Contractors who build fences, shelters and masts on slopes without a road need steel tube brought up to them, and now carry it by hand. They need an electric, remotely piloted multirotor load carrier. Two people load it by hand from the ground, it makes a short flight, and it lands on rough grass or gravel.

The usual load is nine square steel tubes, 45 x 45 mm and 1.85 m long. They must stay level and must not swing. A machine that loses one motor in flight must still land under control. The crew must be able to cut all drives from a distance, even when the flight control has failed, and to lock them out while they load.

The machine stands ready to fly in a marked bay. It works outdoors in dry weather, with dust. The crews' other aircraft run on 88.8 V, and the new one has to share their spares and routines.

The maker is a small light-metal workshop that builds to order for single customers. It has no welder for structural aluminium, and its fitters work with hand tools.

| Need | Target or limit |
|---|---|
| Yearly volume | 20 |
| Rated load | 66 kg |
| Usual load | nine tubes, about 55 kg |
| Hover with the usual load | 15 minutes, at 46 kW |
| Mass ready to fly, without load | 144 kg |
| Supply | 88.8 V nominal |
| Bay, rotors included | 3.6 x 3.2 m |
| Height of the surface that takes the load | at most 0.8 m |
| Hard landing with the rated load | drop of 10 cm, frame undamaged |
| One motor lost, rated load aboard | controlled landing |
| Stop | remote and on board, independent of the flight control |

## Design

## What has to be lifted

The target mass with 66 kg aboard is 210 kg. The parts chosen below add up to 165 kg, and the harness to 12.5 kg, so I size everything for 243 kg, or 2,390 N. Three cases govern:

- hover, continuously
- full thrust, for control
- a loaded drop of 10 cm

## Where the rotors go

The bay is 3.6 x 3.2 m, and a 1.85 m load must lie clear of every blade. Ideal hover power is thrust times √(thrust / 2ρA). A coaxial pair counts as one disc, which is the pessimistic view.

| Layout that fits the bay | Ideal power | Verdict |
|---|---|---|
| Four rotors of 1.5 m | 28 kW | Least power, but one dead motor means a crash |
| Eight rotors of 1.0 m round a free middle | 30 kW | At most 1.6 m free along or across the bay; tubes laid that way would reach under or into the discs |
| Four coaxial pairs of 1.19 m | 35 kW | Chosen: every corner keeps a rotor, and the middle stays free |

The axes stand 2,000 mm apart across and 1,700 mm fore and aft. Between the left and right discs lies a lane 806 mm wide. The tubes take up 547 mm of it, which leaves almost 130 mm to the nearest blade.

## The load on top, the batteries low

A sling would let the load swing. A rack underneath would have the crew lashing tubes on their knees. The tubes therefore lie on seven rungs across the top, at 692 mm with their rubber facings.

Fifteen minutes at 46 kW takes 11.5 kWh. Eight packs of 44.4 V and 36 Ah hold 12.8 kWh and weigh 65 kg. Pairs in series give 88.8 V. They sit in two side bays, where they can be reached from outside. The lower blades sweep over the bays' outer corners, about 200 mm above the packs.

The autopilot reads the charge from the packs' own monitors, and starts to land when the weakest pack is down to a fifth. Flying on to empty would add 3.3 minutes with nine tubes, but leave nothing to land with.

## A frame without welds

Two cross beams carry the rotors, and six lengthwise ties join them. Legs, ground bars and battery rails form the lower storey. The members are square or rectangular 6061-T6 tube, joined by bolted plates, folded clamps and rivets. Bolts would crush thin tube, so a sleeve or pillar stands inside the tube at each through bolt of the main joints.

A beam is 50 x 50 x 3 mm. At full thrust a corner lifts 985 N. With the whole load taken at the rack tie, 695 mm inboard, that is 685 N m. On the 7,240 mm³ of the drilled section just inside the tie it makes 95 MPa, against a yield of 240 MPa. The knee braces' help isn't counted. Nor is fatigue at the holes, which has to be worked out before release.

The braces come closest to the lower blades, so their ends are bolted only 140 mm from the corner. That leaves 65 mm at rest, and an estimated 44 mm when the blades cone up at full thrust. Ends 25 mm farther out would take 25 × 0.71 = 18 mm off both gaps.

## The hard landing

Under each ground bar lie two 15 mm layers of foam that crushes at 0.15 MPa. The loaded area is 114,000 mm², so the foam pushes back with 17 kN, about 7 g. It stops the drop in 16 of its 30 mm. Rigid feet would pass the whole blow to the frame.

At 7 g the rated load bends each rack tie (30 x 30 x 3 mm) with about 490 N m. At a drilled section that is 240 MPa, its yield, before the equipment's own mass. The equipment deck is therefore a channel with walls 128 mm high, bolted to the rack ties at eight points, and stiffens them. The stress in tie and deck together, with the equipment's mass, must still be calculated before the model is released.

Each inner battery rail (30 x 30 x 2 mm) bears half the weight of four packs, 1,110 N at 7 g. Over the 1,700 mm between the ground bars it sags by nearly 50 mm. Its underside stands 76 mm up, so 76 − 16 − 50 = 10 mm are left.

## The drives

A geared motor could be smaller, but would add eight reducers that can fail. I take direct drive: an outer rotor 150 mm across, with a bought winding and magnet kit.

| For one upper rotor | Torque |
|---|---|
| Hover with 66 kg, estimated, at 2,420 rpm | 21.3 N m |
| Motor, continuous | 25 N m |
| One motor lost, estimated for the others | 28.4 N m |
| Motor, peak | 35 N m |

Thrust follows torque on a fixed blade, so the peak gives 35 / 21.3 = 1.64 times the weight.

The same motor serves upright and hanging. A 6204 bearing, shut in between hub and base, takes thrust both ways. A 6004 slides under a wave washer, so heat can't jam the pair. A steel retainer holds the shaft when thrust pulls it out of the motor.

Two like mount halves clamp each beam end. They stay 0.5 mm apart, so their bolts grip the beam, and a bonded insert keeps the tube from closing. Pegs 104 mm apart enter the beam; an unbalanced 35 N m loads each with about 340 N.

## Two power paths, and a stop outside the autopilot

Hover with the rated load draws about 560 A, full thrust 1,200 A. Two buses, front and rear, each have a 600 A fuse and a contactor, and are linked. On one contactor, hover stays below its 700 A for 120 s, but takes the 600 A fuse and the 300 A link and pack fuses to 93%. Whether they outlast a landing's thrust peaks has to be worked out from their melting curves.

The autopilot can close the contactors but not hold them against the stop. A separate radio receiver, or the button on the rear beam, opens both and takes the enable from all eight controllers. The button is also the lock-out for loading, and not for use near turning rotors. It latches, but anyone can twist it free, so it must get a key release.

Supply leads run along the beams to a controller on each beam face. Keyed plugs on both sides of it let a controller or motor be changed without cutting cable. Ties hold the leads to the frame, clear of the blades, and rubber combs keep them in order on the deck.

## Pieces and how they are made

At 20 a year, saw, drill jig, laser, brake, printer and general machine tools make nearly everything. None of the pieces below needs a mould.

| Pieces | Material | Process | What it asks of the shape |
|---|---|---|---|
| Beams, ties, legs, rails, rungs | 6061-T6 tube | Sawn, drilled, painted | Straight tubes, holes square to the walls |
| Pillars, crush sleeves | 6061-T6 tube | Sawn | Length only |
| Joint plates, knee braces | 6061-T6, 3.04 mm | Laser | Flat outlines |
| Clamps, deck, trays, shelves | 5052-H32, 2.28 mm | Laser, brake where folded | Open bends of 2.5 mm radius |
| Mount halves | 6061-T6 | Milled | Pockets open to the inner side, 7 mm corners |
| Motor base, hub, cap | 6061-T6 | Turned, milled | Both hub bearing seats in one chucking |
| Rotor ring; shaft; retainer | S235; 42CrMo4; C45 | Turned, shaft also ground | Relief for the wheel under the shaft's head |
| Pads; rung facings | Foam; EPDM | Cut from sheet | Flat |
| Avionics box, bus hoods | ASA | Printed | The hoods' cable slots open at the rim |
| Bus bars | Copper | Sawn, drilled, tapped, tinned | Flat bar |

Propellers, controllers, packs, bearings, contactors, fuses and receivers are bought.

## Building and servicing it

1. Bolt legs, ground bars and beams into two end frames.
2. Join them with the rails and ties; add pads, deck, posts and braces.
3. Build each motor on its mount half, then close the halves round the beam.
4. Fit controllers, buses and avionics, then the rungs. The avionics lid passes between the rungs, so the box opens with the rack in place.
5. Strap in the packs, and test direction and stop without propellers. Those go on last.

Packs come out after their straps and plugs are undone. Crushed pads are cut off and replaced.

## Check against the brief

| Target | Verdict |
|---|---|
| 20 a year | Met as to tooling; hours not costed |
| 66 kg | To be tested; hover takes 85% of the continuous torque |
| Nine tubes | Met as to room and level: almost 130 mm to the blades, flat on the rungs; two bundles of four lashed to seven rungs each, the single tube to three; the lashings' hold in flight is to be tested |
| 15 minutes at 46 kW | Missed: 12.8 kWh lasts 16.7 minutes to empty, but 13.4 with a fifth kept for landing; the power is to be tested |
| 144 kg | Missed: 177.5 kg, 23% over |
| 88.8 V | Met: 2 × 44.4 V; which spares and routines the other aircraft can share must be asked of the buyer |
| Bay 3.6 x 3.2 m | Met: 3.19 x 2.89 m |
| Loading height 0.8 m | Met: 0.69 m; two people's reach to the middle lashings is to be tried |
| Drop of 10 cm | Missed on rough ground: foam stroke 16 of 30 mm, and the inner battery rails sag by nearly 50 mm, to about 10 mm above level ground; the rack ties are to be worked out, the rest tested |
| One motor lost | To be tested; above the continuous rating, so land at once |
| Independent stop | To be tested; needs no autopilot |
| Lock-out while loading | Open: the button latches, but has no key |
| Dry weather, dust | To be tested; avionics sealed, motors open to their cooling air |

The excess mass is the main weakness: it uses up hover margin and flight time. With 66 kg the packs last 144 Ah / 560 A, about 15 minutes to empty and 12 to the last fifth, so flights with the rated load must be shorter. The blade gap at the knee braces is another: it must be measured at full thrust before release.

## A missing key, stones under the packs, and too much mass

The model that follows lacks two changes that hold up its release. One is the stop button's key release. For the other, a cross tube between the middle posts, above the inner battery rails, must carry them at mid-length. The side ties that hold the posts bend too, so their extra load and the height left over stones have to be worked out.

The mass is a question for the buyer: are 177.5 kg, and 13.4 minutes with nine tubes, acceptable? If not, 33.5 kg must come off the frame and drives, as smaller packs would shorten the flight.

design.py (build123d, millimetres) builds the pieces and their assembly, and ends with product, the parts list, where each made piece names the folder of its shop programs. Its other words: bodies: what moves as one, the first standing still; joins: how the copies of a body hold; joints: a tree, each at 0 in the pose drawn; cables: drawn only; order: each copy with the way it comes from, and how far; show: about six seconds of the product at work; carries: the load of its use; yearly: how many are made in a year; spec: the ratings, loads, sizes and flows of such a product; drives: what moves each axis; tools: tool points with their payload; balances: it walks, flies, swims or balances. Part 1 of 3:

FILE: design.py
"""Coaxial eight-rotor load carrier: an H-frame of square tube, a cargo rack and two battery bays."""
import math
from collections import defaultdict

from build123d import *


SIDES = (-1, 1)
X, Y, Z = Vector(1, 0, 0), Vector(0, 1, 0), Vector(0, 0, 1)
UP = (Align.CENTER, Align.CENTER, Align.MIN)
DOWN = (Align.CENTER, Align.CENTER, Align.MAX)
DIAGONAL = math.cos(math.radians(45))

# Stock: tubes as width, height, wall and corner radius
BEAM, TIE, BAR, SLEEVE, BRACE, COLLAR = 50, 30, 45, 35, 25, 55
BEAM_TUBE = (BEAM, BEAM, 3, 2)
TIE_TUBE = (TIE, TIE, 2, 2.5)
BAR_TUBE = (BAR, BAR, 2, 2)
RACK_TUBE = (TIE, TIE, 3, 2.5)
LEG_TUBE = (BEAM, BEAM, 2, 2)  # leg, collar and sleeve slide over their tubes with 1 mm of play
COLLAR_TUBE = (COLLAR, COLLAR, 2, 2)
SLEEVE_TUBE = (SLEEVE, SLEEVE, 2, 2)
POST_TUBE = (BRACE, SLEEVE, 2, 2)
DIAGONAL_TUBE = (BRACE, BRACE, 2, 2)
FLAT_H = 20
BRACE_TUBE = (BRACE, FLAT_H, 2, 2)
RUNG_TUBE = (TIE, FLAT_H, 2, 2)
PLATE, SHEET = 3.04, 2.28
BEND_R = {PLATE: 4, SHEET: 2.5}
CLEAR = {3: 3.4, 4: 4.5, 5: 5.5, 6: 6.6, 8: 9}
PITCH = {3: 0.5, 4: 0.7, 5: 0.8, 6: 1, 8: 1.25}
RIVET_HOLE = 4.9

# Frame
ROTOR_X, BEAM_Y, BEAM_Z = 1000, 850, 615
BEAM_L, TIE_L, BAR_L = 2132, 1760, 1310
RACK_X, INNER_X, OUTER_X, RAIL_X = 305, 600, 865, 442
BEAM_TOP = BEAM_Z + BEAM / 2
TIE_Z = BEAM_TOP + TIE / 2
BAND_T, BAND_W, BAND_XS = 1, 50, (-520, -175, 0, 175, 520)
PAD_T, PAD_LAYERS, PAD_L, PAD_HOLE = 15, 2, 1350, 18  # foam that crushes at 0.15 MPa: a loaded drop of 10 cm takes half its height
PAD_H = PAD_LAYERS * PAD_T
BAR_Z = BAND_T + PAD_H + BAR / 2
BAR_TOP = BAR_Z + BAR / 2
RAIL_Z = BAR_TOP + TIE / 2
RUNG_L, RUNG_YS = 660, range(-750, 751, 250)
RUNG_Z = BEAM_TOP + TIE + FLAT_H / 2
RUNG_TOP = RUNG_Z + FLAT_H / 2
FACING_L, FACING_W, FACING_T = 130, 26, 2  # rubber under each bundle, which grips it

# Legs
LOWER_LEG_L, COLLAR_H, COLLAR_Z, COLLAR_BOLT = 300, 40, 296, 10
UPPER_LEG_L = BEAM_Z - BEAM / 2 - COLLAR_Z + COLLAR_H / 2
UPPER_LEG_Z = BEAM_Z - BEAM / 2 - UPPER_LEG_L / 2
LOWER_LEG_Z = BAR_TOP + LOWER_LEG_L / 2
KNEE, KNEE_W = 140, 40
LEG_PLATE_BOLTS, LEG_PLATE_W, LEG_PLATE_DROP = ((-14, 0), (14, 0), (0, -45), (0, -70)), 54, 85
FOOT_BOLTS, FOOT_W, FOOT_H = ((-22, 0), (22, 0), (0, 55)), 72, 75
CRUSH_D, CRUSH_HOLE, CRUSH_WALL = 10, 10.2, 1.8  # sleeves round the M6 through bolts
PILLAR_D, PILLAR_HOLE, PILLAR_WALL = 8, 8.2, 1.2  # and pillars round the M5 ones

# Clamps, splices and braces
CLAMP_L, CLAMP_FOOT, CLAMP_TIP, CLAMP_BOLT, CLAMP_PLAY = 66, 42, 36, 33, 0.4
CLAMP_NIP = 0.3  # the feet stand this far off, so that their bolts squeeze the tube
SPLICE_L, SPLICE_BOLT, SHORT_SPLICE_L = 180, 60, 90
POST_L = TIE_Z - RAIL_Z - SLEEVE
POST_Z = (TIE_Z + RAIL_Z) / 2
GUSSET_W, GUSSET_DROP, POST_BOLTS = 150, 94, (35, 79)
CLEAT, CLEAT_T, CLEAT_L, CLEAT_BOLT = 30, 3, 20, 18
CLEAT_Y = BRACE / 2 + CLEAT_BOLT
LINK, LINK_W = 60, 24
DIAGONAL_X = OUTER_X - SLEEVE / 2 - CLEAT_BOLT
DIAGONAL_Z = TIE_Z - (DIAGONAL_X - INNER_X)
DIAGONAL_SPAN, DIAGONAL_END = (DIAGONAL_X - INNER_X) / DIAGONAL, 12
BRACE_X = 490
BRACE_Y = BEAM_Y - (BRACE_X - RACK_X)
BRACE_SPAN, BRACE_END = (BRACE_X - RACK_X) / DIAGONAL, 18
STRUT_BOLT_Z = TIE_Z - POST_BOLTS[1]
STRUT_XS = (RACK_X - TIE / 2, INNER_X - SLEEVE / 2 - PLATE)
STRUT_SPAN, STRUT_END = STRUT_XS[1] - STRUT_XS[0] - 2 * CLEAT_BOLT, 10

# Coaxial mount: two like halves clamp the beam's end
MOUNT_L, MOUNT_W, MOUNT_H, MOUNT_R, MOUNT_LIP, MOUNT_GAP = 160, 144, 33, 12, 3, 0.5
MOUNT_WALL, MOUNT_FLOOR, MOUNT_SOCKET, POCKET_R = 3, 4, 50.4, 7
MOUNT_BOLT_X, MOUNT_BOLT_Y, MOUNT_BOSS, MOUNT_TAP = 66, 58, 8, 20
PEG_D, PEG_H, PEG_X, PEG_HOLE = 13.6, 2.5, 52, 14
NOTCH_W, NOTCH_H = 17, 15  # way in for the phase leads
INSERT, INSERT_L, INSERT_HOLE, INSERT_PITCH = 43.7, 140, 37, 44

# Motor, heights from the mounting face
MOTOR_D = 150
BASE_D, BASE_H, BASE_BORE, BASE_FLOOR, BASE_SEAT = 148, 22, 136, 5, 3
SPIGOT_D, SPIGOT_H, BASE_LIP, HUB_LIP = 44, 3, 40, 35
FINS, FIN_GAP, FIN_H, FIN_ROOT = 24, 13, 16, 69
LEAD_HOLE, LEAD_BORE, LEAD_R, LEAD_HOLES, LEAD_ANGLE = 20, 16.5, 51, 6, 120
MOTOR_BOLTS = [(32 * math.cos(math.radians(a)), 32 * math.sin(math.radians(a))) for a in (30, 150, 210, 330)]
HUB_FOOT, HUB_SEAT, HUB_SHOULDER, HUB_NECK, HUB_TAP = 78, 100, 104, 22, 12
HUB_SPOKES, HUB_SPOKE, HUB_WINDOW = 6, 4, (24.5, 47)
STACK_Z, STACK_H, STACK_D, SLOTS, END_TURN = 25, 42, 136.8, 36, 5
POLES, MAGNET_T, MAGNET_W = 42, 3, 8
HUB_TOP = STACK_Z + STACK_H
BEARING_BORE, BEARING_PLAY = 20, 0.02  # the seats are H7
LOCATING_D, LOCATING_W, LOCATING_RACE = 47, 14, 28.6  # ISO 15 size 6204, shut in between hub and base
FLOATING_D, FLOATING_W, FLOATING_RACE = 42, 12, 27  # size 6004, whose outer ring slides under a wave washer
WAVE_D, WAVE_T, WAVE_H, WAVES = 41.6, 0.5, 2, 3  # 4 high when free, 75 N as fitted
LOCATING_TOP, WAVE_SEAT = BASE_SEAT + LOCATING_W, HUB_TOP - 2
FLOATING_TOP = WAVE_SEAT - WAVE_H
FLOATING_Z = FLOATING_TOP - FLOATING_W
JOURNAL, ABUTMENT = BEARING_BORE + 0.01, 26  # k6; what bears on the inner rings
SPACER_L = FLOATING_Z - LOCATING_TOP
RING_Z, RING_TOP, RING_BORE, RING_GROOVES, GROOVE_W, GROOVE_DEEP = 24, 82, 144, (32, 62), 2, 0.4
CAP_Z, CAP_ROOF, CAP_RIM, CAP_CONE, SEAT_D, SEAT_Z = 73, 88, 91, 95, 56, 103
CAP_SPIGOT = RING_BORE - 0.04
VANES, VANE_T, VANE_ROOT, VANE_POST, VANE_POST_W, VANE_R = 8, 3, 26, 61, 14, 4.5  # the cap is the motor's fan
RING_SCREWS, RING_SCREW_Z, RING_TAP = 4, 77.5, 9
HEAD_D, HEAD_Z, PILOT_D, PILOT_TOP, SHAFT_Z, SHAFT_PRESS, SHAFT_TAP = 28, 97, 15, 124, 3.5, 0.04, 17
RELIEF_W, RELIEF_DEEP = 2, 0.3  # run-out for the grinding wheel
RETAINER_T = 5  # its screw is tightened to 15 N m

# Propeller: rows of radius, chord, thickness and blade angle; the pitch is 20 inches
PROP_R, PROP_HUB, PROP_T, PROP_PCD, PROP_BOLTS, PROP_TAP = 597, 60, 18, 40, 4, 16
DROOP = 20  # of the tips at rest
BLADE = ((12, 48, 16, 0), (45, 50, 16, 3), (85, 68, 14, 13), (130, 94, 12, 19), (185, 110, 11, 21), (250, 108, 10, 18),
         (330, 98, 8.5, 14), (420, 85, 7, 11), (500, 72, 5.5, 9.5), (560, 61, 4.5, 8.5), (PROP_R, 50, 3, 8))
PRESSURE_D, PRESSURE_T = 54, 4
ROTORS = {  # side, end, upper or lower, blade angle, spin seen from above
    "front left upper": (-1, -1, 1, 124, -1), "front left lower": (-1, -1, -1, 121, 1),
    "front right upper": (1, -1, 1, 60, 1), "front right lower": (1, -1, -1, 60, -1),
    "rear right upper": (1, 1, 1, 126, -1), "rear right lower": (1, 1, -1, 123, 1),
    "rear left upper": (-1, 1, 1, 58, 1), "rear left lower": (-1, 1, -1, 65, -1)}

# Speed controllers, one on each face of the beam
ESC_X, ESC_L, ESC_H, ESC_T, ESC_FIN, ESC_FOOT = 711, 150, 62, 45, 12, 6
ESC_BOLTS = [(i * 62, j * 15) for i in SIDES for j in SIDES]
PHASE_X, PHASE_L, PHASE_W, PHASE_T, PHASE_PITCH = 850, 50, 40, 18, 12  # plugs in the phase leads
SUPPLY_X, SUPPLY_L, SUPPLY_W, SUPPLY_T = 615, 26, 36, 14  # and in the supply leads

# Battery bays
PACK_W, PACK_L, PACK_H, PACK_GAP, PACK_R = 198, 215, 125, 6, 8
BAY_X, BAY_Y = (RAIL_X + INNER_X) / 2, 342
BAY_L = 2 * PACK_L + PACK_GAP
TRAY_Z, TRAY_GAP, MAT_T = RAIL_Z + TIE / 2, 64, 5
TRAY_RIVETS = [(i * 170, j * (INNER_X - BAY_X)) for i in SIDES for j in SIDES]
PACK_Z = TRAY_Z + SHEET + MAT_T
STRAP_W, STRAP_T, STRAP_X = 20, 1.5, 17
PLUG_L, PLUG_W, PLUG_H = 44, 28, 18
PACK_FUSE_Y, PACK_FUSE_EAR, PACK_FUSE_STUD, PACK_FUSE_H, BOOT_H = 62, 44, 18, 22, 16
PLUGS = {(-1, -1): ((474, 315), (566, 160)), (1, -1): ((462, 175), (578, 195)),
         (-1, 1): ((476, 170), (580, 190)), (1, 1): ((470, 190), (566, 160))}

# Cargo
CARGO, CARGO_L, CARGO_Y, BUNDLE_X = 45, 1850, 45, 206
CARGO_TUBE = (CARGO, CARGO, 2.5, 4)
CARGO_Z = RUNG_TOP + FACING_T
LASH_W, LASH_T, LASH_HOLE, MIDDLE_LASHINGS = 4.8, 1.5, CLEAR[5], (-750, -250, 750)
LASH_XS = (CARGO / 2 + LASH_T / 2, BUNDLE_X - 1.5 * CARGO - LASH_T / 2, BUNDLE_X + 1.5 * CARGO + LASH_T / 2)
FILM_W, FILM_T, FILM_YS = 210, 0.3, {-1: (125, 375, 625), 0: (-375, 125), 1: (-625, -375)}  # stretch film on the left, middle and right tubes

# Harness ties
ARM_TIE_X, POST_TIE_ZS, SIDE_TIE_YS = 913, {-1: (365, 545), 1: (365,)}, (130, 400, 680)
LANE_TIE_XS = {-1: (-380, -225, -110, 0, 125, 225, 380), 1: (-380, -225, -110, 125, 225, 380)}
RUNG_TIE_XS, BRIDGE_TIE_X = (-283, -90, 125), 283

# Receivers and converters
GNSS_X, GNSS_Z, GNSS_D, GNSS_DOME, GNSS_H, GNSS_BOLT = 66, 733, 84, 62, 30, (10, 30)
GNSS_BOLTS = [(i * GNSS_BOLT[0], j * GNSS_BOLT[1]) for i in SIDES for j in SIDES]
STAND_W, STAND_FOOT_W, STAND_SPAN, STAND_FOOT, STAND_TOP, STAND_RIVET = 72, 48, 54, 28, 24.5, (18, 14)
CONVERTER_X, CONVERTER_Y, CONVERTER_W, CONVERTER_L, CONVERTER_H, CONVERTER_BOLT = 395, 80, 66, 100, 62, 25
FAN, FAN_T, FAN_SCREWS = 50, 10, [(i * 20, j * 20) for i in SIDES for j in SIDES]
SHELF_X, SHELF_L, SHELF_W, SHELF_H = 360, 138, 80, 20
FAN_SEAT = FAN_T + 2 - CONVERTER_L / 2

# Equipment deck under the rack
DECK_Z, DECK_L, DECK_TOP, DECK_HANGERS = 540, 910, 668, (-410, -180, 180, 410)
DECK_WINDOW_Z, DECK_WINDOW_D, DECK_SLOT_L, DECK_SLOT_Y, DECK_PORT_Y = 58, 70, 180, 120, 330
DECK_HALF = RACK_X - TIE / 2
FLOOR = DECK_Z + SHEET
RIB_L, RIB_W, RIB_H, RIB_T, RIB_RIVET, RIB_RIVETS, RIB_YS = 560, 20, 30, 2, 11, range(-260, 261, 130), (76, 428)
BUS_X, BUS_Y, BUS_L, BUS_W, BUS_H, BUS_GROOVE = 120, 325, 200, 40, 20, 3
BASE_SCREWS, HOOD_SCREWS = ([(s * 93, s * v) for s in SIDES] for v in (7, -7))
BUSBAR_L, BUSBAR_W, BUSBAR_T, BUSBAR_SCREW, BUSBAR_TAP, STUDS = 168, 25, 8, 76, 10, range(-60, 61, 20)
BUSBAR_Z, GROOVE_PLAY = BUS_H - BUS_GROOVE, 0.4
STUD_Z = BUSBAR_Z + BUSBAR_T
BARS = {"minus": (-1, ("link", "left pack", "left lower", "left upper", "right upper", "right lower", "right pack")),  # side, and what each stud takes
        "plus": (1, ("left lower", "left upper", "feed a", "feed b", "link", "right upper", "right lower"))}
STUD_X = {pole: {use: side * BUS_X + u for use, u in zip(uses, STUDS)} for pole, (side, uses) in BARS.items()}
INWARD = ("link", "right pack", "feed a", "feed b")  # the other leads leave toward the beam, those of the plus bar through a fuse
STRIP_SPAN, STRIP_W, STRIP_T, STRIP_BODY, STRIP_H = 50.8, 16, 1.8, 24, 9  # bolt-down fuse, 2 inch centres
INSULATOR_D, INSULATOR_TAP = 19, 9
LUG_W, LUG_T, LUG_D, LUG_L = 17, 2.5, 13, 32  # the barrel is 12 across under its sleeve
LUG_Z = STUD_Z + LUG_D / 2
HOOD_REACH, HOOD_H, HOOD_WALL, HOOD_SLOT, HOOD_BOSS, HOOD_PLAY = 38, 44.4, 2.4, 11, 11, 0.6
WASHER_D, WASHER_T = 14, 1.5
COMB_Y, COMB_L, COMB_H, COMB_T, COMB_HOLE, COMB_SLIT, COMB_SIGNALS = 445, 390, 43, 10, 9.5, 6.5, 8
CLIP_L, CLIP_YS = 24, {"minus": 90, "plus": 209}
EAR = 4
UNITS = {  # middle on the deck's rear half, and the offset of the two fixing bolts
    "Contactor": ((84, 140), (0, 40)), "Main fuse": ((235, 140), (0, 24)),
    "Current sensor": ((110, 245), (32, 0)), "Pre-charge module": ((205, 50), (32, 0)), "Tap fuse": ((170, 182), (26, 0))}
MIDDLE_UNITS, MIDDLE_BOLT, AERIAL_HOLE = {"Stop receiver": -225, "Radio": -140, "Link fuse": STUD_X["plus"]["link"]}, 44, 14
TAP_FUSE_H, TAP_FUSE_STUD = 18, 11
CONTACTOR_D, CONTACTOR_H, CONTACTOR_STUD, FUSE_H, FUSE_STUD, SENSOR_HOLE = 64, 58, 14, 26, 30, 26

# Sealed avionics box and flight board
BOX_W, BOX_L, BOX_R, BOX_WALL, BOX_FLOOR, BOX_RIM, BOSS_D = 176, 120, 5, 2.4, 3, 60, 11
GASKET_W, GASKET_T, GASKET_SQUEEZE = 6, 3, 1
BOX_H = BOX_RIM + GASKET_T - GASKET_SQUEEZE  # the lid stops on the pillars
LID_W, LID_L, LID_SCREWS = 188, 152, [(x, j * 70) for x in (-78, 0, 78) for j in SIDES]
INSERT_H, INSERT_WALL, INSERT_DEEP = 6, 0.5, 7  # brass heat-set inserts
DAMPER, DAMPER_STUD, DAMPER_BOSS, DAMPERS = 15, 10, 9, [(i * 55, j * 38) for i in SIDES for j in SIDES]
BOX_Z = FLOOR + DAMPER
BOARD_W, BOARD_L, BOARD_T, BOARD_R, BOARD_HOLE, BOARD_SEAT, BOARD_BOSS = 170, 84, 1.6, 3, 3.2, 12, 8
BOARD_HOLES = [(x, j * 20) for x in (-80, 0, 80) for j in SIDES]
GROMMET_X, GROMMET_Z, GROMMET_HOLE, PORT_R, VENT_HOLE, VENT_D = 40, 43, 25, 6.5, 5, 19
PORTS = [(PORT_R * math.cos(math.radians(a)), PORT_R * math.sin(math.radians(a)), 3) for a in (120, 180, 240, 300, 0, 60)]  # across, up, lead
PORTS.insert(3, (0, 0, 4))
HEADER_Y, HEADER_PITCH = 35, 11.5
HEADERS = ("contactor", "remote", "stop", "supply", "link", "esc left upper", "esc left lower",
           "esc right lower", "esc right upper", "can left", "gnss", "sensor", "precharge", "can right")
HEADER_X = {use: (k - (len(HEADERS) - 1) / 2) * HEADER_PITCH for k, use in enumerate(HEADERS)}
STOP_Z, STOP_HOLE, STOP_PANEL, STOP_PLATE_W, STOP_RIVET = 550, 22.3, 2, 60, 18

# Fasteners
NUT = {4: (7, 3.2, 5), 5: (8, 4.7, 6.2), 6: (10, 5.2, 7)}  # ISO 10511: flats, hexagon height, whole height
BUTTON = {3: (5.7, 1.65, 2), 4: (7.6, 2.2, 2.5), 5: (9.5, 2.75, 3), 6: (10.5, 3.3, 4), 8: (14, 4.4, 5)}  # ISO 7380: head, height, key
CAP_HEAD = {4: (7, 4, 3), 5: (8.5, 5, 4), 6: (10, 6, 5)}  # ISO 4762
SUNK = {3: (6.72, 1.86, 2), 6: (13.44, 3.72, 4)}  # ISO 10642
RIVET_D, RIVET_HEAD, RIVET_RIM, RIVET_CROWN, RIVET_BULB, RIVET_MANDREL = 4.8, 10.1, 0.7, 2, 7, 2.95
TIE_GRIP, RACK_GRIP, BEAM_GRIP = SHEET + TIE_TUBE[2], SHEET + RACK_TUBE[2], PLATE + BEAM_TUBE[2]
LENGTHS = (16, 35, 40, 45, 50, 55, 60, 65, 70, 80)


# ---------------------------------------------------------------- sawn and drilled tubes

def through(axis, d, *spots):
    """Holes through both walls, along Y or Z; a spot is x, or x and the offset across."""
    return [(axis, d, *(s if isinstance(s, tuple) else (s, 0)), True) for s in spots]


def one_wall(axis, d, *spots):
    """Holes in the one wall that faces along axis."""
    return [(*hole[:4], False) for hole in through(axis, d, *spots)]


def pillared(axis, *spots):
    """Bolt holes whose pillar goes in through the wall that faces along axis and stands on the other."""
    return one_wall(axis, PILLAR_HOLE, *spots) + one_wall(-axis, CLEAR[5], *spots)


def both(*xs):
    return [s * x for x in xs for s in SIDES]


def mouth(section, hole):
    """Where a hole enters its tube."""
    axis, _, x, across, _ = hole
    return X * x + axis * (section[0 if axis.Y else 1] / 2) + (Z if axis.Y else Y) * across


def centred(length):
    return -length / 2, length / 2


CLAMP_RIVETS = one_wall(Z, RIVET_HOLE, *both(BEAM_Y))
RAIL_RIVETS = CLAMP_RIVETS + one_wall(Z, RIVET_HOLE, *both(*(BAY_Y + u for u, v in TRAY_RIVETS if v > 0)))
BEAM_BOLTS = both(BRACE_X, *(x + u for x in (RACK_X, INNER_X, OUTER_X) for u in both(CLAMP_BOLT)))
BAR_BOLTS = both(*(x + u for x in (RAIL_X, INNER_X) for u in both(CLAMP_BOLT)))
TUBES = {  # section, ends along X, mitre at the first end, holes
    "cross_beam": (BEAM_TUBE, centred(BEAM_L), 0,
                   pillared(Z, *BEAM_BOLTS)
                   + through(Z, PEG_HOLE, *both(ROTOR_X - PEG_X, ROTOR_X + PEG_X))
                   + through(Y, CRUSH_HOLE, *both(RACK_X + KNEE, *(RACK_X + u for u, v in LEG_PLATE_BOLTS if not v)))
                   + through(Y, CLEAR[4], *[(s * (ESC_X + u), v) for u, v in ESC_BOLTS for s in SIDES])),
    "ground_bar": (BAR_TUBE, centred(BAR_L), 0,
                   pillared(Z, *BAR_BOLTS) + through(Y, CRUSH_HOLE, *both(*(RACK_X + u for u, v in FOOT_BOLTS if not v)))),
    "upper_leg": (LEG_TUBE, centred(UPPER_LEG_L), 0,
                  through(Y, CRUSH_HOLE, BEAM_Z - KNEE - UPPER_LEG_Z, *(BEAM_Z + v - UPPER_LEG_Z for _, v in LEG_PLATE_BOLTS if v))
                  + through(Z, CLEAR[6], *(COLLAR_Z + v - UPPER_LEG_Z for v in both(COLLAR_BOLT)))),
    "lower_leg": (BAR_TUBE, centred(LOWER_LEG_L), 0,
                  through(Y, CRUSH_HOLE, *(BAR_Z + v - LOWER_LEG_Z for _, v in FOOT_BOLTS if v))
                  + through(Z, CRUSH_HOLE, *(COLLAR_Z + v - LOWER_LEG_Z for v in both(COLLAR_BOLT)))),
    "leg_collar": (COLLAR_TUBE, centred(COLLAR_H), 0, through(Z, CLEAR[6], *both(COLLAR_BOLT))),
    "inner_tie": (TIE_TUBE, centred(TIE_L), 0, CLAMP_RIVETS + pillared(Y, *both(SPLICE_BOLT))),
    "outer_tie": (TIE_TUBE, centred(TIE_L), 0, CLAMP_RIVETS + pillared(Y, *both(CLEAT_Y))),
    "rack_tie": (RACK_TUBE, centred(TIE_L), 0,
                 CLAMP_RIVETS + pillared(Z, *RUNG_YS) + pillared(-Z, *both(BRACE_Y)) + pillared(-Y, *DECK_HANGERS)
                 + one_wall(-Z, RIVET_HOLE, *both(CONVERTER_Y - CONVERTER_BOLT, CONVERTER_Y + CONVERTER_BOLT))),
    "outer_rail": (TIE_TUBE, centred(TIE_L), 0, RAIL_RIVETS + pillared(Y, *both(SPLICE_BOLT))),
    "inner_rail": (TIE_TUBE, centred(TIE_L), 0, RAIL_RIVETS + one_wall(Z, RIVET_HOLE, *both(*(PACK_FUSE_Y + v for v in both(PACK_FUSE_EAR))))),
    "long_sleeve": (SLEEVE_TUBE, centred(SPLICE_L), 0, through(Y, CLEAR[5], *both(SPLICE_BOLT))),
    "short_sleeve": (SLEEVE_TUBE, centred(SHORT_SPLICE_L), 0, through(Y, CLEAR[5], *both(CLEAT_Y))),
    "middle_post": (POST_TUBE, centred(POST_L), 0,
                    through(Z, PILLAR_HOLE, *both(*(TIE_Z - POST_Z - v for v in POST_BOLTS))) + through(Y, PILLAR_HOLE, DIAGONAL_Z - POST_Z)),
    "side_diagonal": (DIAGONAL_TUBE, (SLEEVE / 2 / DIAGONAL, DIAGONAL_SPAN + DIAGONAL_END), 45, through(Z, PILLAR_HOLE, LINK, DIAGONAL_SPAN)),
    "corner_brace": (BRACE_TUBE, (TIE / 2 / DIAGONAL, BRACE_SPAN + BRACE_END), 45, pillared(Z, LINK, BRACE_SPAN)),
    "cross_strut": (BRACE_TUBE, centred(STRUT_SPAN + 2 * STRUT_END), 0, pillared(-Z, *both(STRUT_SPAN / 2))),
    "rung": (RUNG_TUBE, centred(RUNG_L), 0, pillared(Z, *both(RACK_X)) + through(Z, LASH_HOLE, *both(*LASH_XS))),
    "cargo_tube": (CARGO_TUBE, centred(CARGO_L), 0, []),
}
STAND_HOLES = one_wall(Z, RIVET_HOLE, *[(GNSS_X + u, v) for u in both(STAND_SPAN / 2 + STAND_RIVET[0]) for v in both(STAND_RIVET[1])])
TUBES["front_beam"] = (*TUBES["cross_beam"][:3], TUBES["cross_beam"][3] + STAND_HOLES)
TUBES["rear_beam"] = (*TUBES["front_beam"][:3], TUBES["front_beam"][3] + one_wall(Y, RIVET_HOLE, *both(STOP_RIVET)))


def tube(kind):
    section, (start, end), mitre, holes = TUBES[kind]
    w, h, wall, r = section
    with BuildPart() as piece:
        with BuildSketch(Plane.YZ.offset(start - w * bool(mitre))):
            RectangleRounded(w, h, r)
            if r > wall:
                RectangleRounded(w - 2 * wall, h - 2 * wall, r - wall, mode=Mode.SUBTRACT)
            else:
                Rectangle(w - 2 * wall, h - 2 * wall, mode=Mode.SUBTRACT)
        extrude(amount=end - start + w * bool(mitre))
        if mitre:
            split(bisect_by=Plane(origin=(start, 0, 0), z_dir=(1, -math.tan(math.radians(mitre)), 0)))
        for axis, d, depth in dict.fromkeys((tuple(k[0]), k[1], max(w, h) if k[4] else wall + 1) for k in holes):
            with Locations(*[Plane(origin=mouth(section, k), z_dir=axis) for k in holes
                             if (tuple(k[0]), k[1], max(w, h) if k[4] else wall + 1) == (axis, d, depth)]):
                Cylinder(d / 2, depth, align=DOWN, mode=Mode.SUBTRACT)
    return piece.part


def make_front_beam():
    return tube("front_beam")


def make_rear_beam():
    return tube("rear_beam")


def make_ground_bar():
    return tube("ground_bar")


def make_upper_leg():
    return tube("upper_leg")


def make_lower_leg():
    return tube("lower_leg")


def make_leg_collar():
    return tube("leg_collar")


def make_inner_tie():
    return tube("inner_tie")


def make_outer_tie():
    return tube("outer_tie")


def make_rack_tie():
    return tube("rack_tie")


def make_outer_rail():
    return tube("outer_rail")


def make_inner_rail():
    return tube("inner_rail")


def make_long_sleeve():
    return tube("long_sleeve")


def make_short_sleeve():
    return tube("short_sleeve")


def make_middle_post():
    return tube("middle_post")


def make_side_diagonal():
    return tube("side_diagonal")


def make_corner_brace():
    return tube("corner_brace")


def make_cross_strut():
    return tube("cross_strut")


def make_rung():
    return tube("rung")


def make_cargo_tube():
    return tube("cargo_tube")


def crush_sleeve(length):
    with BuildPart() as sleeve:
        Cylinder(CRUSH_D / 2, length, align=UP)
        Hole(CRUSH_D / 2 - CRUSH_WALL)
    return sleeve.part


def make_long_crush_sleeve():
    return crush_sleeve(BEAM)


def make_short_crush_sleeve():
    return crush_sleeve(BAR)


PILLARS = {"bar": BAR - BAR_TUBE[2], "beam": BEAM - BEAM_TUBE[2], "tie": TIE - TIE_TUBE[2], "rack": TIE - RACK_TUBE[2],
           "post": SLEEVE, "diagonal": BRACE, "rung": FLAT_H - RUNG_TUBE[2]}  # lengths


def pillar(kind):
    with BuildPart() as piece:
        Cylinder(PILLAR_D / 2, PILLARS[kind], align=DOWN)
        Hole(PILLAR_D / 2 - PILLAR_WALL)
    return piece.part


def make_bar_pillar():
    return pillar("bar")


def make_beam_pillar():
    return pillar("beam")


def make_tie_pillar():
    return pillar("tie")


def make_rack_pillar():
    return pillar("rack")


def make_post_pillar():
    return pillar("post")


def make_diagonal_pillar():
    return pillar("diagonal")


def make_rung_pillar():
    return pillar("rung")


def make_cleat():
    with BuildPart() as cleat:
        with BuildSketch(Plane.YZ):
            Rectangle(CLEAT, CLEAT_T, align=Align.MIN)
            Rectangle(CLEAT_T, CLEAT, align=Align.MIN)
        extrude(amount=CLEAT_L / 2, both=True)
        with Locations(Plane(origin=(0, CLEAT_BOLT, CLEAT_T)), Plane(origin=(0, CLEAT_T, CLEAT_BOLT), z_dir=Y)):
            Hole(CLEAR[5] / 2, CLEAT_T)
    return cleat.part


def make_deck_rib():
    with BuildPart() as rib:
        with BuildSketch(Plane.YZ):
            Rectangle(RIB_W, RIB_T, align=Align.MIN)
            Rectangle(RIB_T, RIB_H, align=Align.MIN)
        extrude(amount=RIB_L / 2, both=True)
        with Locations(*[(x, RIB_RIVET, RIB_T) for x in RIB_RIVETS]):
            Hole(RIVET_HOLE / 2, RIB_T)
    return rib.part


# ---------------------------------------------------------------- flat plates

def plate(outline, corner, holes, d, thickness):
    with BuildPart() as piece:
        with BuildSketch() as blank:
            Polygon(*outline, align=None)
            fillet(blank.vertices(), corner)
            with Locations(*holes):
                Circle(d / 2, mode=Mode.SUBTRACT)
        extrude(amount=thickness, dir=Z)
    return piece.part


def mirrored(*half):
    return [*half, *((-x, y) for x, y in reversed(half))]


def make_knee_brace():
    edge, slant = BEAM / 2 - 1, KNEE_W / 2 / DIAGONAL
    outline = [(-edge, -slant - edge + 12), (-edge + 12, -slant - edge + 12), (KNEE + slant + edge - 12, KNEE + edge - 12),
               (KNEE + slant + edge - 12, KNEE + edge), (KNEE + edge - slant, KNEE + edge), (-edge, slant - edge)]
    return plate(outline, 4, [(0, 0), (KNEE, KNEE)], CLEAR[6], PLATE)


def make_leg_plate():
    outline = mirrored((LEG_PLATE_W / 2, -LEG_PLATE_DROP), (LEG_PLATE_W / 2, BEAM / 2 - 1))
    return plate(outline, 5, LEG_PLATE_BOLTS, CLEAR[6], PLATE)


def make_foot_plate():
    outline = mirrored((FOOT_W / 2, 2 - BAR / 2), (FOOT_W / 2, BAR / 2 - 8), (BAR / 2 - 1, BAR / 2 + 6), (BAR / 2 - 1, FOOT_H))
    return plate(outline, 5, FOOT_BOLTS, CLEAR[6], PLATE)


def make_post_gusset():
    outline = mirrored((BRACE / 2, -GUSSET_DROP), (BRACE / 2, -GUSSET_DROP + 25), (GUSSET_W / 2, -SLEEVE / 2), (GUSSET_W / 2, SLEEVE / 2 - 1))
    return plate(outline, 5, [(u, 0) for u in both(SPLICE_BOLT)] + [(0, -v) for v in POST_BOLTS], CLEAR[5], PLATE)


def make_link_plate():
    with BuildPart() as link:
        with BuildSketch():
            with Locations((LINK / 2, 0)):
                SlotCenterToCenter(LINK, LINK_W)
            with Locations((0, 0), (LINK, 0)):
                Circle(CLEAR[5] / 2, mode=Mode.SUBTRACT)
        extrude(amount=PLATE)
    return link.part


def make_stop_plate():
    rise = BEAM_Z - STOP_Z
    with BuildPart() as panel:
        with BuildSketch():
            with Locations((0, (rise - 15) / 2)):
                RectangleRounded(STOP_PLATE_W, rise + 45, 8)
            Circle(STOP_HOLE / 2, mode=Mode.SUBTRACT)
            with Locations(*[(u, rise) for u in both(STOP_RIVET)]):
                Circle(RIVET_HOLE / 2, mode=Mode.SUBTRACT)
        extrude(amount=PLATE)
    return panel.part


def make_ground_pad():
    with BuildPart() as pad:
        with BuildSketch():
            RectangleRounded(PAD_L, BAR, 6)
            with Locations(*[(x, 0) for x in BAR_BOLTS]):
                Circle(PAD_HOLE / 2, mode=Mode.SUBTRACT)  # room for the rail clamps' nuts
        extrude(amount=PAD_T)
    return pad.part


def make_rung_facing():
    with BuildPart() as facing:
        with BuildSketch():
            RectangleRounded(FACING_L, FACING_W, 3)
            with Locations(*[(x, 0) for x in both(LASH_XS[0])]):
                Circle(LASH_HOLE / 2, mode=Mode.SUBTRACT)
        extrude(amount=FACING_T)
    return facing.part


def make_battery_tray():
    with BuildPart() as tray:
        with BuildSketch():
            RectangleRounded(BAY_L, PACK_W, 6)
            with GridLocations(BAY_L + 12, 0, 2, 1):
                RectangleRounded(26, TRAY_GAP, 3, mode=Mode.SUBTRACT)  # notches that keep the straps in place
            with GridLocations(PACK_L + PACK_GAP, 0, 2, 1):
                RectangleRounded(160, 120, 20, mode=Mode.SUBTRACT)
            with Locations(*TRAY_RIVETS):
                Circle(RIVET_HOLE / 2, mode=Mode.SUBTRACT)
        extrude(amount=SHEET)
    return tray.part


def make_battery_mat():  # lies over the rivets' heads
    with BuildPart() as mat:
        with BuildSketch():
            RectangleRounded(BAY_L - 10, PACK_W - 4, 6)
        extrude(amount=MAT_T)
    return mat.part


def comb(length, xs):
    """A rubber strip into whose keyholes the cables are pressed."""
    with BuildPart() as strip:
        with BuildSketch():
            with Locations((0, COMB_H / 2)):
                RectangleRounded(length, COMB_H, 1)
            with Locations(*[(x, LUG_Z) for x in xs]):
                Circle(COMB_HOLE / 2, mode=Mode.SUBTRACT)
                Rectangle(COMB_SLIT, COMB_H, align=(Align.CENTER, Align.MIN), mode=Mode.SUBTRACT)
        extrude(amount=COMB_T)
    return strip.part


def make_cable_comb():
    return comb(COMB_L, [*both(COMB_SIGNALS), *(x for bar in STUD_X.values() for use, x in bar.items() if use not in INWARD)])


def make_cable_clip():
    return comb(CLIP_L, [0])


# ---------------------------------------------------------------- folded sheet

def channel(half, rise, t, z=0):
    """Mid-line of a U whose outside is 2 x half wide and whose floor's underside lies at z."""
    return [(-half + t / 2, rise), (-half + t / 2, z + t / 2), (half - t / 2, z + t / 2), (half - t / 2, rise)]


CLAMP_WALL, CLAMP_SOLE = (TIE + CLAMP_PLAY + SHEET) / 2, CLAMP_NIP + SHEET / 2
STAND_H = GNSS_Z - BEAM_TOP
FOLDS = {  # mid-line in XZ, thickness, width along Y
    "tube_clamp": ([(-CLAMP_FOOT, CLAMP_SOLE), (-CLAMP_WALL, CLAMP_SOLE), (-CLAMP_WALL, TIE + SHEET / 2), (CLAMP_WALL, TIE + SHEET / 2),
                    (CLAMP_WALL, CLAMP_SOLE), (CLAMP_FOOT, CLAMP_SOLE)], SHEET, CLAMP_L),
    "deck": (channel(DECK_HALF, DECK_TOP - DECK_Z, SHEET), SHEET, DECK_L),
    "receiver_leg": ([(-STAND_TOP, STAND_H - PLATE / 2), (0, STAND_H - PLATE / 2), (0, PLATE / 2), (STAND_FOOT, PLATE / 2)], PLATE, STAND_W),
    "converter_shelf": (channel(SHELF_W / 2, SHELF_H, SHEET), SHEET, SHELF_L),
}


def fold_section(kind):
    points, t, _ = FOLDS[kind]
    with BuildSketch(Plane.XZ) as section:
        with BuildLine():
            line = FilletPolyline(*points, radius=BEND_R[t] + t / 2)
        trace(line_width=t)
    return section.sketch


def make_tube_clamp():
    with BuildPart() as clamp:
        extrude(fold_section("tube_clamp"), amount=CLAMP_L / 2, both=True)
        with BuildSketch() as plan:
            shoulder = CLAMP_WALL + 11
            Polygon(*mirrored((shoulder, -CLAMP_L / 2), (CLAMP_FOOT, -CLAMP_TIP / 2), (CLAMP_FOOT, CLAMP_TIP / 2), (shoulder, CLAMP_L / 2)), align=None)
            fillet(plan.vertices(), 4)
        extrude(amount=TIE + SHEET, mode=Mode.INTERSECT)
        Hole(RIVET_HOLE / 2)
        with GridLocations(2 * CLAMP_BOLT, 0, 2, 1):
            Hole(CLEAR[5] / 2)
    return clamp.part


def unit_bolts(name, end):
    (x, y), (u, v) = UNITS[name]
    return [(x + s * u, end * y + s * v) for s in SIDES]


DECK_BOLTS = {name: [spot for end in SIDES for spot in unit_bolts(name, end)] for name in UNITS}
DECK_BOLTS.update({name: [(x, v) for v in both(MIDDLE_BOLT)] for name, x in MIDDLE_UNITS.items()})
BUS_BOLTS = [(x + u, y + v) for x in both(BUS_X) for y in both(BUS_Y) for u, v in BASE_SCREWS]
INSULATORS = [(x, y) for use, x in STUD_X["plus"].items() if use not in INWARD for y in both(BUS_Y + STRIP_SPAN)]
RIB_SPOTS = [(x, y) for y in both(*RIB_YS) for x in RIB_RIVETS]


def make_deck():
    with BuildPart() as deck:
        extrude(fold_section("deck"), amount=DECK_L / 2, both=True)
        with BuildSketch():
            with Locations(*DAMPERS, *BUS_BOLTS, *(spot for spots in DECK_BOLTS.values() for spot in spots)):
                Circle(CLEAR[4] / 2)
            with Locations(*INSULATORS):
                Circle(CLEAR[6] / 2)
            with Locations(*RIB_SPOTS):
                Circle(RIVET_HOLE / 2)
            with Locations(*[(MIDDLE_UNITS[name], 0) for name in ("Stop receiver", "Radio")]):
                Circle(AERIAL_HOLE / 2)
            for x, y, width, length in ((-125, 188, 280, 176), (-125, 392, 280, 40), (215, 240, 110, 80)):
                with Locations((x, y), (x, -y)):
                    RectangleRounded(width, length, 18)
        extrude(amount=SHEET, mode=Mode.SUBTRACT)
        with BuildSketch(Plane.YZ):
            with Locations(*[(y, TIE_Z - DECK_Z) for y in DECK_HANGERS], (0, STRUT_BOLT_Z - DECK_Z)):
                Circle(CLEAR[5] / 2)
            with Locations(*[(y, DECK_WINDOW_Z) for y in both(DECK_SLOT_Y)]):
                SlotOverall(DECK_SLOT_L, DECK_WINDOW_D)
            with Locations(*[(y, DECK_WINDOW_Z) for y in both(DECK_PORT_Y)]):
                Circle(DECK_WINDOW_D / 2)
        extrude(amount=DECK_HALF, both=True, mode=Mode.SUBTRACT)
    return deck.part


def make_receiver_leg():
    with BuildPart() as leg:
        extrude(fold_section("receiver_leg"), amount=STAND_W / 2, both=True)
        with BuildSketch(Plane.YZ):
            Polygon(*mirrored((STAND_FOOT_W / 2, 0), (STAND_FOOT_W / 2, 18), (STAND_W / 2, STAND_H - 18), (STAND_W / 2, STAND_H)), align=None)
        extrude(amount=STAND_FOOT, both=True, mode=Mode.INTERSECT)
        with Locations(*[(STAND_RIVET[0], v) for v in both(STAND_RIVET[1])]):
            Hole(RIVET_HOLE / 2)
        with Locations(*[(GNSS_BOLT[0] - STAND_SPAN / 2, v, STAND_H) for v in both(GNSS_BOLT[1])]):
            Hole(CLEAR[4] / 2, PLATE)
    return leg.part


def make_converter_shelf():
    with BuildPart() as shelf:
        extrude(fold_section("converter_shelf"), amount=SHELF_L / 2, both=True)
        for x, d in ((RACK_X, RIVET_HOLE), (CONVERTER_X, CLEAR[4])):
            with Locations(*[(u, SHELF_X - x) for u in both(CONVERTER_BOLT)]):
                Hole(d / 2)
    return shelf.part


# ---------------------------------------------------------------- mount

def mount_walls():
    with BuildSketch() as walls:
        RectangleRounded(MOUNT_L - 2 * MOUNT_LIP, MOUNT_W - 2 * MOUNT_LIP, MOUNT_R - MOUNT_LIP)
    return walls.sketch


def mount_socket():
    with BuildSketch() as socket:
        with Locations((-15 - MOUNT_LIP - MOUNT_WALL, 0)):
            RectangleRounded(MOUNT_L + 30 - MOUNT_LIP + MOUNT_WALL, MOUNT_SOCKET, POCKET_R)
        with Locations((MOUNT_L / 2 - MOUNT_LIP - MOUNT_WALL, 0)):
            Rectangle(MOUNT_L, MOUNT_W, align=(Align.MIN, Align.CENTER), mode=Mode.SUBTRACT)
    return socket.sketch


def mount_bays():
    x, y, inner = MOUNT_L / 2 - MOUNT_LIP - MOUNT_WALL, MOUNT_W / 2 - MOUNT_LIP - MOUNT_WALL, MOUNT_SOCKET / 2 + MOUNT_WALL
    u, v = MOUNT_BOLT_X - MOUNT_BOSS, MOUNT_BOLT_Y - MOUNT_BOSS
    with BuildSketch() as bays:
        Polygon(*mirrored((x, inner), (x, v), (u, v), (u, y)), align=None)
        fillet(bays.vertices(), POCKET_R)
        mirror(about=Plane.XZ)
    return bays.sketch


LEAD_SPOTS = [(LEAD_R * math.cos(math.radians(a)), LEAD_R * math.sin(math.radians(a))) for a in both(LEAD_ANGLE)]
NOTCH_Y = MOUNT_SOCKET / 2 + MOUNT_WALL + NOTCH_W / 2 + 2


def make_mount_half():
    with BuildPart() as half:
        with BuildSketch(Plane.XY.offset(BEAM / 2)):
            RectangleRounded(MOUNT_L, MOUNT_W, MOUNT_R)
        extrude(amount=MOUNT_H - BEAM / 2)
        extrude(Pos(Z=MOUNT_GAP / 2) * mount_walls(), amount=(BEAM - MOUNT_GAP) / 2)
        extrude(mount_socket(), amount=BEAM / 2, mode=Mode.SUBTRACT)
        extrude(mount_bays(), amount=MOUNT_H - MOUNT_FLOOR, dir=Z, mode=Mode.SUBTRACT)
        with Locations(*[(-MOUNT_L / 2, y) for y in both(NOTCH_Y)]):
            Box(30, NOTCH_W, NOTCH_H, align=UP, mode=Mode.SUBTRACT)
        with Locations(*[(x, 0, BEAM / 2) for x in both(PEG_X)]):
            Cylinder(PEG_D / 2, PEG_H, align=DOWN)  # pegs that lock the half to the beam
        Hole(SPIGOT_D / 2)
        with Locations(*LEAD_SPOTS):
            Hole(LEAD_HOLE / 2)
        with Locations(*[Plane(origin=(x, y, BEAM / 2), z_dir=-Z) for x, y in MOTOR_BOLTS]):
            CounterSinkHole(CLEAR[6] / 2, SUNK[6][0] / 2, MOUNT_H, counter_sink_angle=90)
        with Locations(*[(x, MOUNT_BOLT_Y) for x in both(MOUNT_BOLT_X)]):
            Hole(CLEAR[6] / 2)
        with Locations(*[(x, -MOUNT_BOLT_Y, MOUNT_GAP / 2) for x in both(MOUNT_BOLT_X)]):
            tapped(6, MOUNT_TAP, Z)
    return half.part


def tapped(d, depth, way):
    """A blind thread at each of the current locations, with its core hole three pitches deeper."""
    turn = (180, 0, 0) if way.Z > 0 else (0, 0, 0)
    for size, deep in ((d, depth), (d - PITCH[d], depth + 3 * PITCH[d])):
        add(Solid.make_cylinder(size / 2, deep, Plane(origin=(0, 0, -deep))), rotation=turn, mode=Mode.SUBTRACT)


def make_beam_insert():  # keeps the beam's end from closing under the mount
    with BuildPart() as insert:
        with BuildSketch():
            RectangleRounded(INSERT_L, INSERT, 3)
            with GridLocations(INSERT_PITCH, 0, 3, 1):
                Circle(INSERT_HOLE / 2, mode=Mode.SUBTRACT)
        extrude(amount=INSERT / 2, both=True)
    return insert.part


# ---------------------------------------------------------------- turned pieces: outside and bore as (diameter, z), rising

def ring(d, bore, start, end, edge=0.3):
    return ([(d - 2 * edge, start), (d, start + edge), (d, end - edge), (d - 2 * edge, end)],
            [(bore + 2 * edge, start), (bore, start + edge), (bore, end - edge), (bore + 2 * edge, end)])


TURNED = {
    "motor_base": ([(SPIGOT_D - 1.05, -SPIGOT_H), (SPIGOT_D - 0.05, 0.5 - SPIGOT_H), (SPIGOT_D - 0.05, 0), (BASE_D - 2, 0), (BASE_D, 1),
                    (BASE_D, BASE_H - 0.5), (BASE_D - 1, BASE_H)],
                   [(BASE_LIP, -SPIGOT_H), (BASE_LIP, BASE_SEAT), (HUB_FOOT, BASE_SEAT), (HUB_FOOT, BASE_FLOOR),
                    (BASE_BORE - 3, BASE_FLOOR), (BASE_BORE, BASE_FLOOR + 1.5), (BASE_BORE, BASE_H)]),
    "stator_hub": ([(HUB_FOOT - 1.25, BASE_SEAT), (HUB_FOOT - 0.05, BASE_SEAT + 0.6), (HUB_FOOT - 0.05, HUB_NECK), (HUB_SHOULDER, HUB_NECK),
                    (HUB_SHOULDER, STACK_Z), (HUB_SEAT - 0.06, STACK_Z), (HUB_SEAT - 0.06, HUB_TOP - 1), (HUB_SEAT - 2, HUB_TOP)],
                   [(LOCATING_D + 1, BASE_SEAT), (LOCATING_D + BEARING_PLAY, BASE_SEAT + 0.5), (LOCATING_D + BEARING_PLAY, LOCATING_TOP + 0.05),
                    (FLOATING_D + 1, LOCATING_TOP + 0.05), (FLOATING_D + BEARING_PLAY, LOCATING_TOP + 1), (FLOATING_D + BEARING_PLAY, WAVE_SEAT),
                    (HUB_LIP, WAVE_SEAT), (HUB_LIP, HUB_TOP)]),
    "rotor_ring": ring(MOTOR_D, RING_BORE, RING_Z, RING_TOP, 0.5),
    "rotor_cap": ([(ABUTMENT - 0.6, FLOATING_TOP), (ABUTMENT, FLOATING_TOP + 0.3), (ABUTMENT, HUB_TOP + 2),
                   (ABUTMENT + 14, CAP_Z), (CAP_SPIGOT - 1, CAP_Z), (CAP_SPIGOT, CAP_Z + 0.5), (CAP_SPIGOT, RING_TOP), (MOTOR_D, RING_TOP),
                   (MOTOR_D, CAP_RIM - 1), (MOTOR_D - 2, CAP_RIM), (SEAT_D + 6, CAP_CONE), (SEAT_D, CAP_CONE + 3), (SEAT_D, SEAT_Z - 0.5), (SEAT_D - 1, SEAT_Z)],
                  [(BEARING_BORE, FLOATING_TOP), (BEARING_BORE, HEAD_Z - 0.6), (BEARING_BORE + 1.2, HEAD_Z), (HEAD_D + 0.5, HEAD_Z), (HEAD_D + 0.5, SEAT_Z)]),
    "rotor_shaft": ([(BEARING_BORE - 1.4, SHAFT_Z), (JOURNAL, SHAFT_Z + 1.2), (JOURNAL, HEAD_Z - 21), (BEARING_BORE + SHAFT_PRESS, HEAD_Z - 20),
                     (BEARING_BORE + SHAFT_PRESS, HEAD_Z), (HEAD_D, HEAD_Z), (HEAD_D, SEAT_Z - 0.5), (PILOT_D - 0.05, SEAT_Z - 0.5),
                     (PILOT_D - 0.05, PILOT_TOP - 1), (PILOT_D - 2, PILOT_TOP)], []),
    "inner_spacer": ring(ABUTMENT, BEARING_BORE + 0.2, 0, SPACER_L),
    "retainer": ring(ABUTMENT, CLEAR[8], 0, RETAINER_T),
    "pressure_plate": ring(PRESSURE_D, PILOT_D + 0.2, 0, PRESSURE_T, 0.5),
}


def half_section(kind):
    outside, bore = TURNED[kind]
    bore = bore or [(0, outside[0][1]), (0, outside[-1][1])]
    with BuildSketch(Plane.XZ) as section:
        Polygon(*[(d / 2, z) for d, z in outside + bore[::-1]], align=None)
    return section.sketch


def turned(kind):
    with BuildPart() as piece:
        revolve(half_section(kind), Axis.Z)
    return piece.part


def make_motor_base():
    with BuildPart() as base:
        revolve(half_section("motor_base"), Axis.Z)
        with BuildSketch():
            with PolarLocations(FIN_ROOT + 10, FINS):
                SlotCenterToCenter(20, FIN_GAP)  # cooling air enters between the fins
        extrude(amount=FIN_H, mode=Mode.SUBTRACT)
        with PolarLocations(LEAD_R, LEAD_HOLES):
            Hole(LEAD_HOLE / 2)
        with Locations(*MOTOR_BOLTS):
            Hole(CLEAR[6] / 2)
    return base.part


def sector(inner, outer, count, web):
    """The room between two of count radial webs; it lies about +X."""
    half = 180 / count
    with BuildSketch() as room:
        Circle(outer)
        Circle(inner, mode=Mode.SUBTRACT)
        for s in SIDES:
            with Locations(Rot(Z=s * half) * Pos(0, -s * web / 2)):
                Rectangle(4 * outer, 2 * outer, align=(Align.CENTER, Align.MIN if s > 0 else Align.MAX), mode=Mode.SUBTRACT)
    return room.sketch


def hub_window():
    with BuildSketch() as window:
        add(sector(*HUB_WINDOW, HUB_SPOKES, HUB_SPOKE))
        fillet(window.vertices(), POCKET_R)
    return window.sketch

def make_stator_hub():
    with BuildPart() as hub:
        revolve(half_section("stator_hub"), Axis.Z)
        with BuildSketch(Plane.XY.offset(HUB_NECK - 1)):
            with PolarLocations(0, HUB_SPOKES):
                add(hub_window())
        extrude(amount=HUB_TOP, mode=Mode.SUBTRACT)
        with Locations(*[(x, y, BASE_SEAT) for x, y in MOTOR_BOLTS]):
            tapped(6, HUB_TAP, Z)
    return hub.part


def fan_passage():
    half = 180 / VANES
    with BuildSketch() as passage:
        add(sector(VANE_ROOT, MOTOR_D / 2 + 15, VANES, VANE_T))
        with PolarLocations(VANE_POST, 2, -half, 2 * half, endpoint=True):
            Rectangle(MOTOR_D, VANE_POST_W, align=(Align.MIN, Align.CENTER), mode=Mode.SUBTRACT)
        fillet(passage.vertices().sort_by_distance((0, 0, 0))[:4], VANE_R)
    return passage.sketch


RING_SCREW_ANGLES = [180 / VANES + 360 / RING_SCREWS * k for k in range(RING_SCREWS)]


def radial(angle):
    return Vector(math.cos(math.radians(angle)), math.sin(math.radians(angle)), 0)


def ring_screw_planes(diameter):
    return [Plane(origin=radial(a) * (diameter / 2) + Z * RING_SCREW_Z, z_dir=radial(a)) for a in RING_SCREW_ANGLES]


def make_rotor_cap():
    with BuildPart() as cap:
        revolve(half_section("rotor_cap"), Axis.Z)
        with BuildSketch(Plane.XY.offset(CAP_Z)):
            with PolarLocations(0, VANES):
                add(fan_passage())
        extrude(amount=CAP_ROOF - CAP_Z, dir=Z, mode=Mode.SUBTRACT)
        with Locations((0, 0, SEAT_Z)):
            with PolarLocations(PROP_PCD / 2, PROP_BOLTS):
                tapped(6, PROP_TAP, -Z)
        with Locations(*ring_screw_planes(RING_BORE)):
            tapped(3, RING_TAP, -Z)
    return cap.part


def make_rotor_ring():
    with BuildPart() as band:
        revolve(half_section("rotor_ring"), Axis.Z)
        with BuildSketch(Plane.XZ):
            with Locations(*[(MOTOR_D / 2, z) for z in RING_GROOVES]):
                Rectangle(2 * GROOVE_DEEP, GROOVE_W)
        revolve(axis=Axis.Z, mode=Mode.SUBTRACT)
        with Locations(*ring_screw_planes(MOTOR_D)):
            CounterSinkHole(CLEAR[3] / 2, SUNK[3][0] / 2, 5, counter_sink_angle=90)
    return band.part


def make_rotor_shaft():
    with BuildPart() as shaft:
        revolve(half_section("rotor_shaft"), Axis.Z)
        with BuildSketch(Plane.XZ):
            with Locations((BEARING_BORE / 2, HEAD_Z - RELIEF_W / 2)):
                Rectangle(2 * RELIEF_DEEP, RELIEF_W)
        revolve(axis=Axis.Z, mode=Mode.SUBTRACT)
        with Locations((0, 0, SHAFT_Z)):
            tapped(8, SHAFT_TAP, Z)
    return shaft.part


def make_inner_spacer():
    return turned("inner_spacer")


def make_retainer():  # takes the thrust of the upright motor
    return turned("retainer")


def make_pressure_plate():
    with BuildPart() as disc:
        revolve(half_section("pressure_plate"), Axis.Z)
        with PolarLocations(PROP_PCD / 2, PROP_BOLTS):
            Hole(CLEAR[6] / 2)
    return disc.part


# ---------------------------------------------------------------- power buses, avionics box and flight board

def make_bus_bar():
    with BuildPart() as bar:
        Box(BUSBAR_L, BUSBAR_W, BUSBAR_T)
        with Locations(*[(x, 0) for x in STUDS]):
            Hole(6 / 2)
        with GridLocations(2 * BUSBAR_SCREW, 0, 2, 1):
            Hole(CLEAR[4] / 2)
    return bar.part


def make_bus_base():
    with BuildPart() as base:
        Box(BUS_L, BUS_W, BUS_H, align=UP)
        with Locations((0, 0, BUSBAR_Z)):
            Box(BUS_L, BUSBAR_W + GROOVE_PLAY, BUS_GROOVE, align=UP, mode=Mode.SUBTRACT)
            with GridLocations(2 * BUSBAR_SCREW, 0, 2, 1):
                tapped(4, BUSBAR_TAP, -Z)
        with Locations(*BASE_SCREWS, *HOOD_SCREWS):
            Hole(4 / 2)
    return base.part


def hood(pole, reach):
    """Stands over a bar, its lugs and its fuses, with a slot for each lead; the beam lies toward +Y, reach from the studs."""
    side, uses = BARS[pole]
    with BuildPart() as cover:
        with BuildSketch(Plane.XY.offset(HOOD_PLAY)):
            with Locations((0, (reach - HOOD_REACH) / 2)):
                RectangleRounded(BUS_L, reach + HOOD_REACH + 2 * HOOD_WALL, 6)
        extrude(amount=HOOD_H - HOOD_PLAY)
        offset(amount=-HOOD_WALL, openings=cover.faces().sort_by(Axis.Z)[0])
        Box(BUS_L, BUS_W + 2 * HOOD_PLAY, BUS_H + HOOD_PLAY, align=UP, mode=Mode.SUBTRACT)
        with Locations(*[(x, -HOOD_REACH if use in INWARD else reach) for use, x in zip(uses, STUDS)]):
            Box(HOOD_SLOT, 3 * HOOD_WALL, LUG_Z + STRIP_T + HOOD_SLOT / 2, align=UP, mode=Mode.SUBTRACT)
        with Locations(*[(u, v, HOOD_H) for u, v in HOOD_SCREWS]):
            Cylinder(HOOD_BOSS / 2, HOOD_H - BUSBAR_Z, align=DOWN)
            Hole(2.4)
    return cover.part


def make_bus_cover():
    return hood("minus", HOOD_REACH)


def make_fuse_cover():
    return hood("plus", STRIP_SPAN + HOOD_REACH)


def box_wall(grow):
    """The box's inside in plan, grown all round."""
    with BuildSketch() as plan:
        RectangleRounded(BOX_W + 2 * grow, BOX_L + 2 * grow, BOX_R + grow)
    return plan.sketch


def make_avionics_box():
    with BuildPart() as box:
        extrude(box_wall(BOX_WALL), amount=BOX_RIM)
        with Locations(*LID_SCREWS):
            Cylinder(BOSS_D / 2, BOX_H, align=UP)
        with Locations(*[(x, 0) for x, y in LID_SCREWS if y > 0]):
            Box(BOSS_D - 4, 2 * LID_SCREWS[-1][1], BOX_RIM - 2 * GASKET_SQUEEZE, align=UP)  # webs between pillars and wall
        extrude(Pos(Z=BOX_FLOOR) * box_wall(0), amount=BOX_H, mode=Mode.SUBTRACT)
        with Locations(*BOARD_HOLES):
            Cylinder(BOARD_BOSS / 2, BOARD_SEAT, align=UP)
        with Locations(*DAMPERS):
            Cylinder(BOSS_D / 2, DAMPER_BOSS, align=UP)
            Cylinder(2 + INSERT_WALL, INSERT_DEEP, align=UP, mode=Mode.SUBTRACT)
        for d, z, spots in ((3, BOARD_SEAT, BOARD_HOLES), (4, BOX_H, LID_SCREWS)):
            with Locations(*[(x, y, z) for x, y in spots]):
                Hole(d / 2 + INSERT_WALL, INSERT_DEEP)
        with Locations(*[Plane(origin=(x, 0, GROMMET_Z), z_dir=Y) for x in both(GROMMET_X)]):
            Hole(GROMMET_HOLE / 2)
        with Locations(Plane(origin=(BOX_W / 2 + BOX_WALL, 0, GROMMET_Z), z_dir=X)):
            Hole(VENT_HOLE / 2, BOX_WALL)
    return box.part


def make_avionics_lid():
    with BuildPart() as lid:
        with BuildSketch():
            RectangleRounded(LID_W, LID_L, 8)
            with Locations(*LID_SCREWS):
                Circle(CLEAR[4] / 2, mode=Mode.SUBTRACT)
        extrude(amount=SHEET)
    return lid.part


def make_lid_gasket():  # at its free thickness
    with BuildPart() as gasket:
        with BuildSketch():
            add(box_wall((BOX_WALL + GASKET_W) / 2))
            add(box_wall((BOX_WALL - GASKET_W) / 2), mode=Mode.SUBTRACT)
        extrude(amount=GASKET_T)
    return gasket.part


def make_flight_board():
    with BuildPart() as board:
        with BuildSketch():
            RectangleRounded(BOARD_W, BOARD_L, BOARD_R)
            with Locations(*BOARD_HOLES):
                Circle(BOARD_HOLE / 2, mode=Mode.SUBTRACT)
        extrude(amount=BOARD_T)
    return board.part


# ---------------------------------------------------------------- bought: motor kit, bearings, propellers, controllers

YOKE_R, TOOTH_W, TOOTH_TIP = HUB_SEAT / 2 + 4, 4.6, 2


def make_stator_stack():
    with BuildPart() as stack:
        with BuildSketch(Plane.XY.offset(STACK_Z)):
            Circle(YOKE_R)
            with PolarLocations(STACK_D / 2, SLOTS):
                Rectangle(STACK_D / 2 - YOKE_R + 1, TOOTH_W, align=(Align.MAX, Align.CENTER))
                Rectangle(TOOTH_TIP, 9.5, align=(Align.MAX, Align.CENTER))
            Circle(STACK_D / 2, mode=Mode.INTERSECT)
            Circle(HUB_SEAT / 2, mode=Mode.SUBTRACT)
        extrude(amount=STACK_H)
    return stack.part
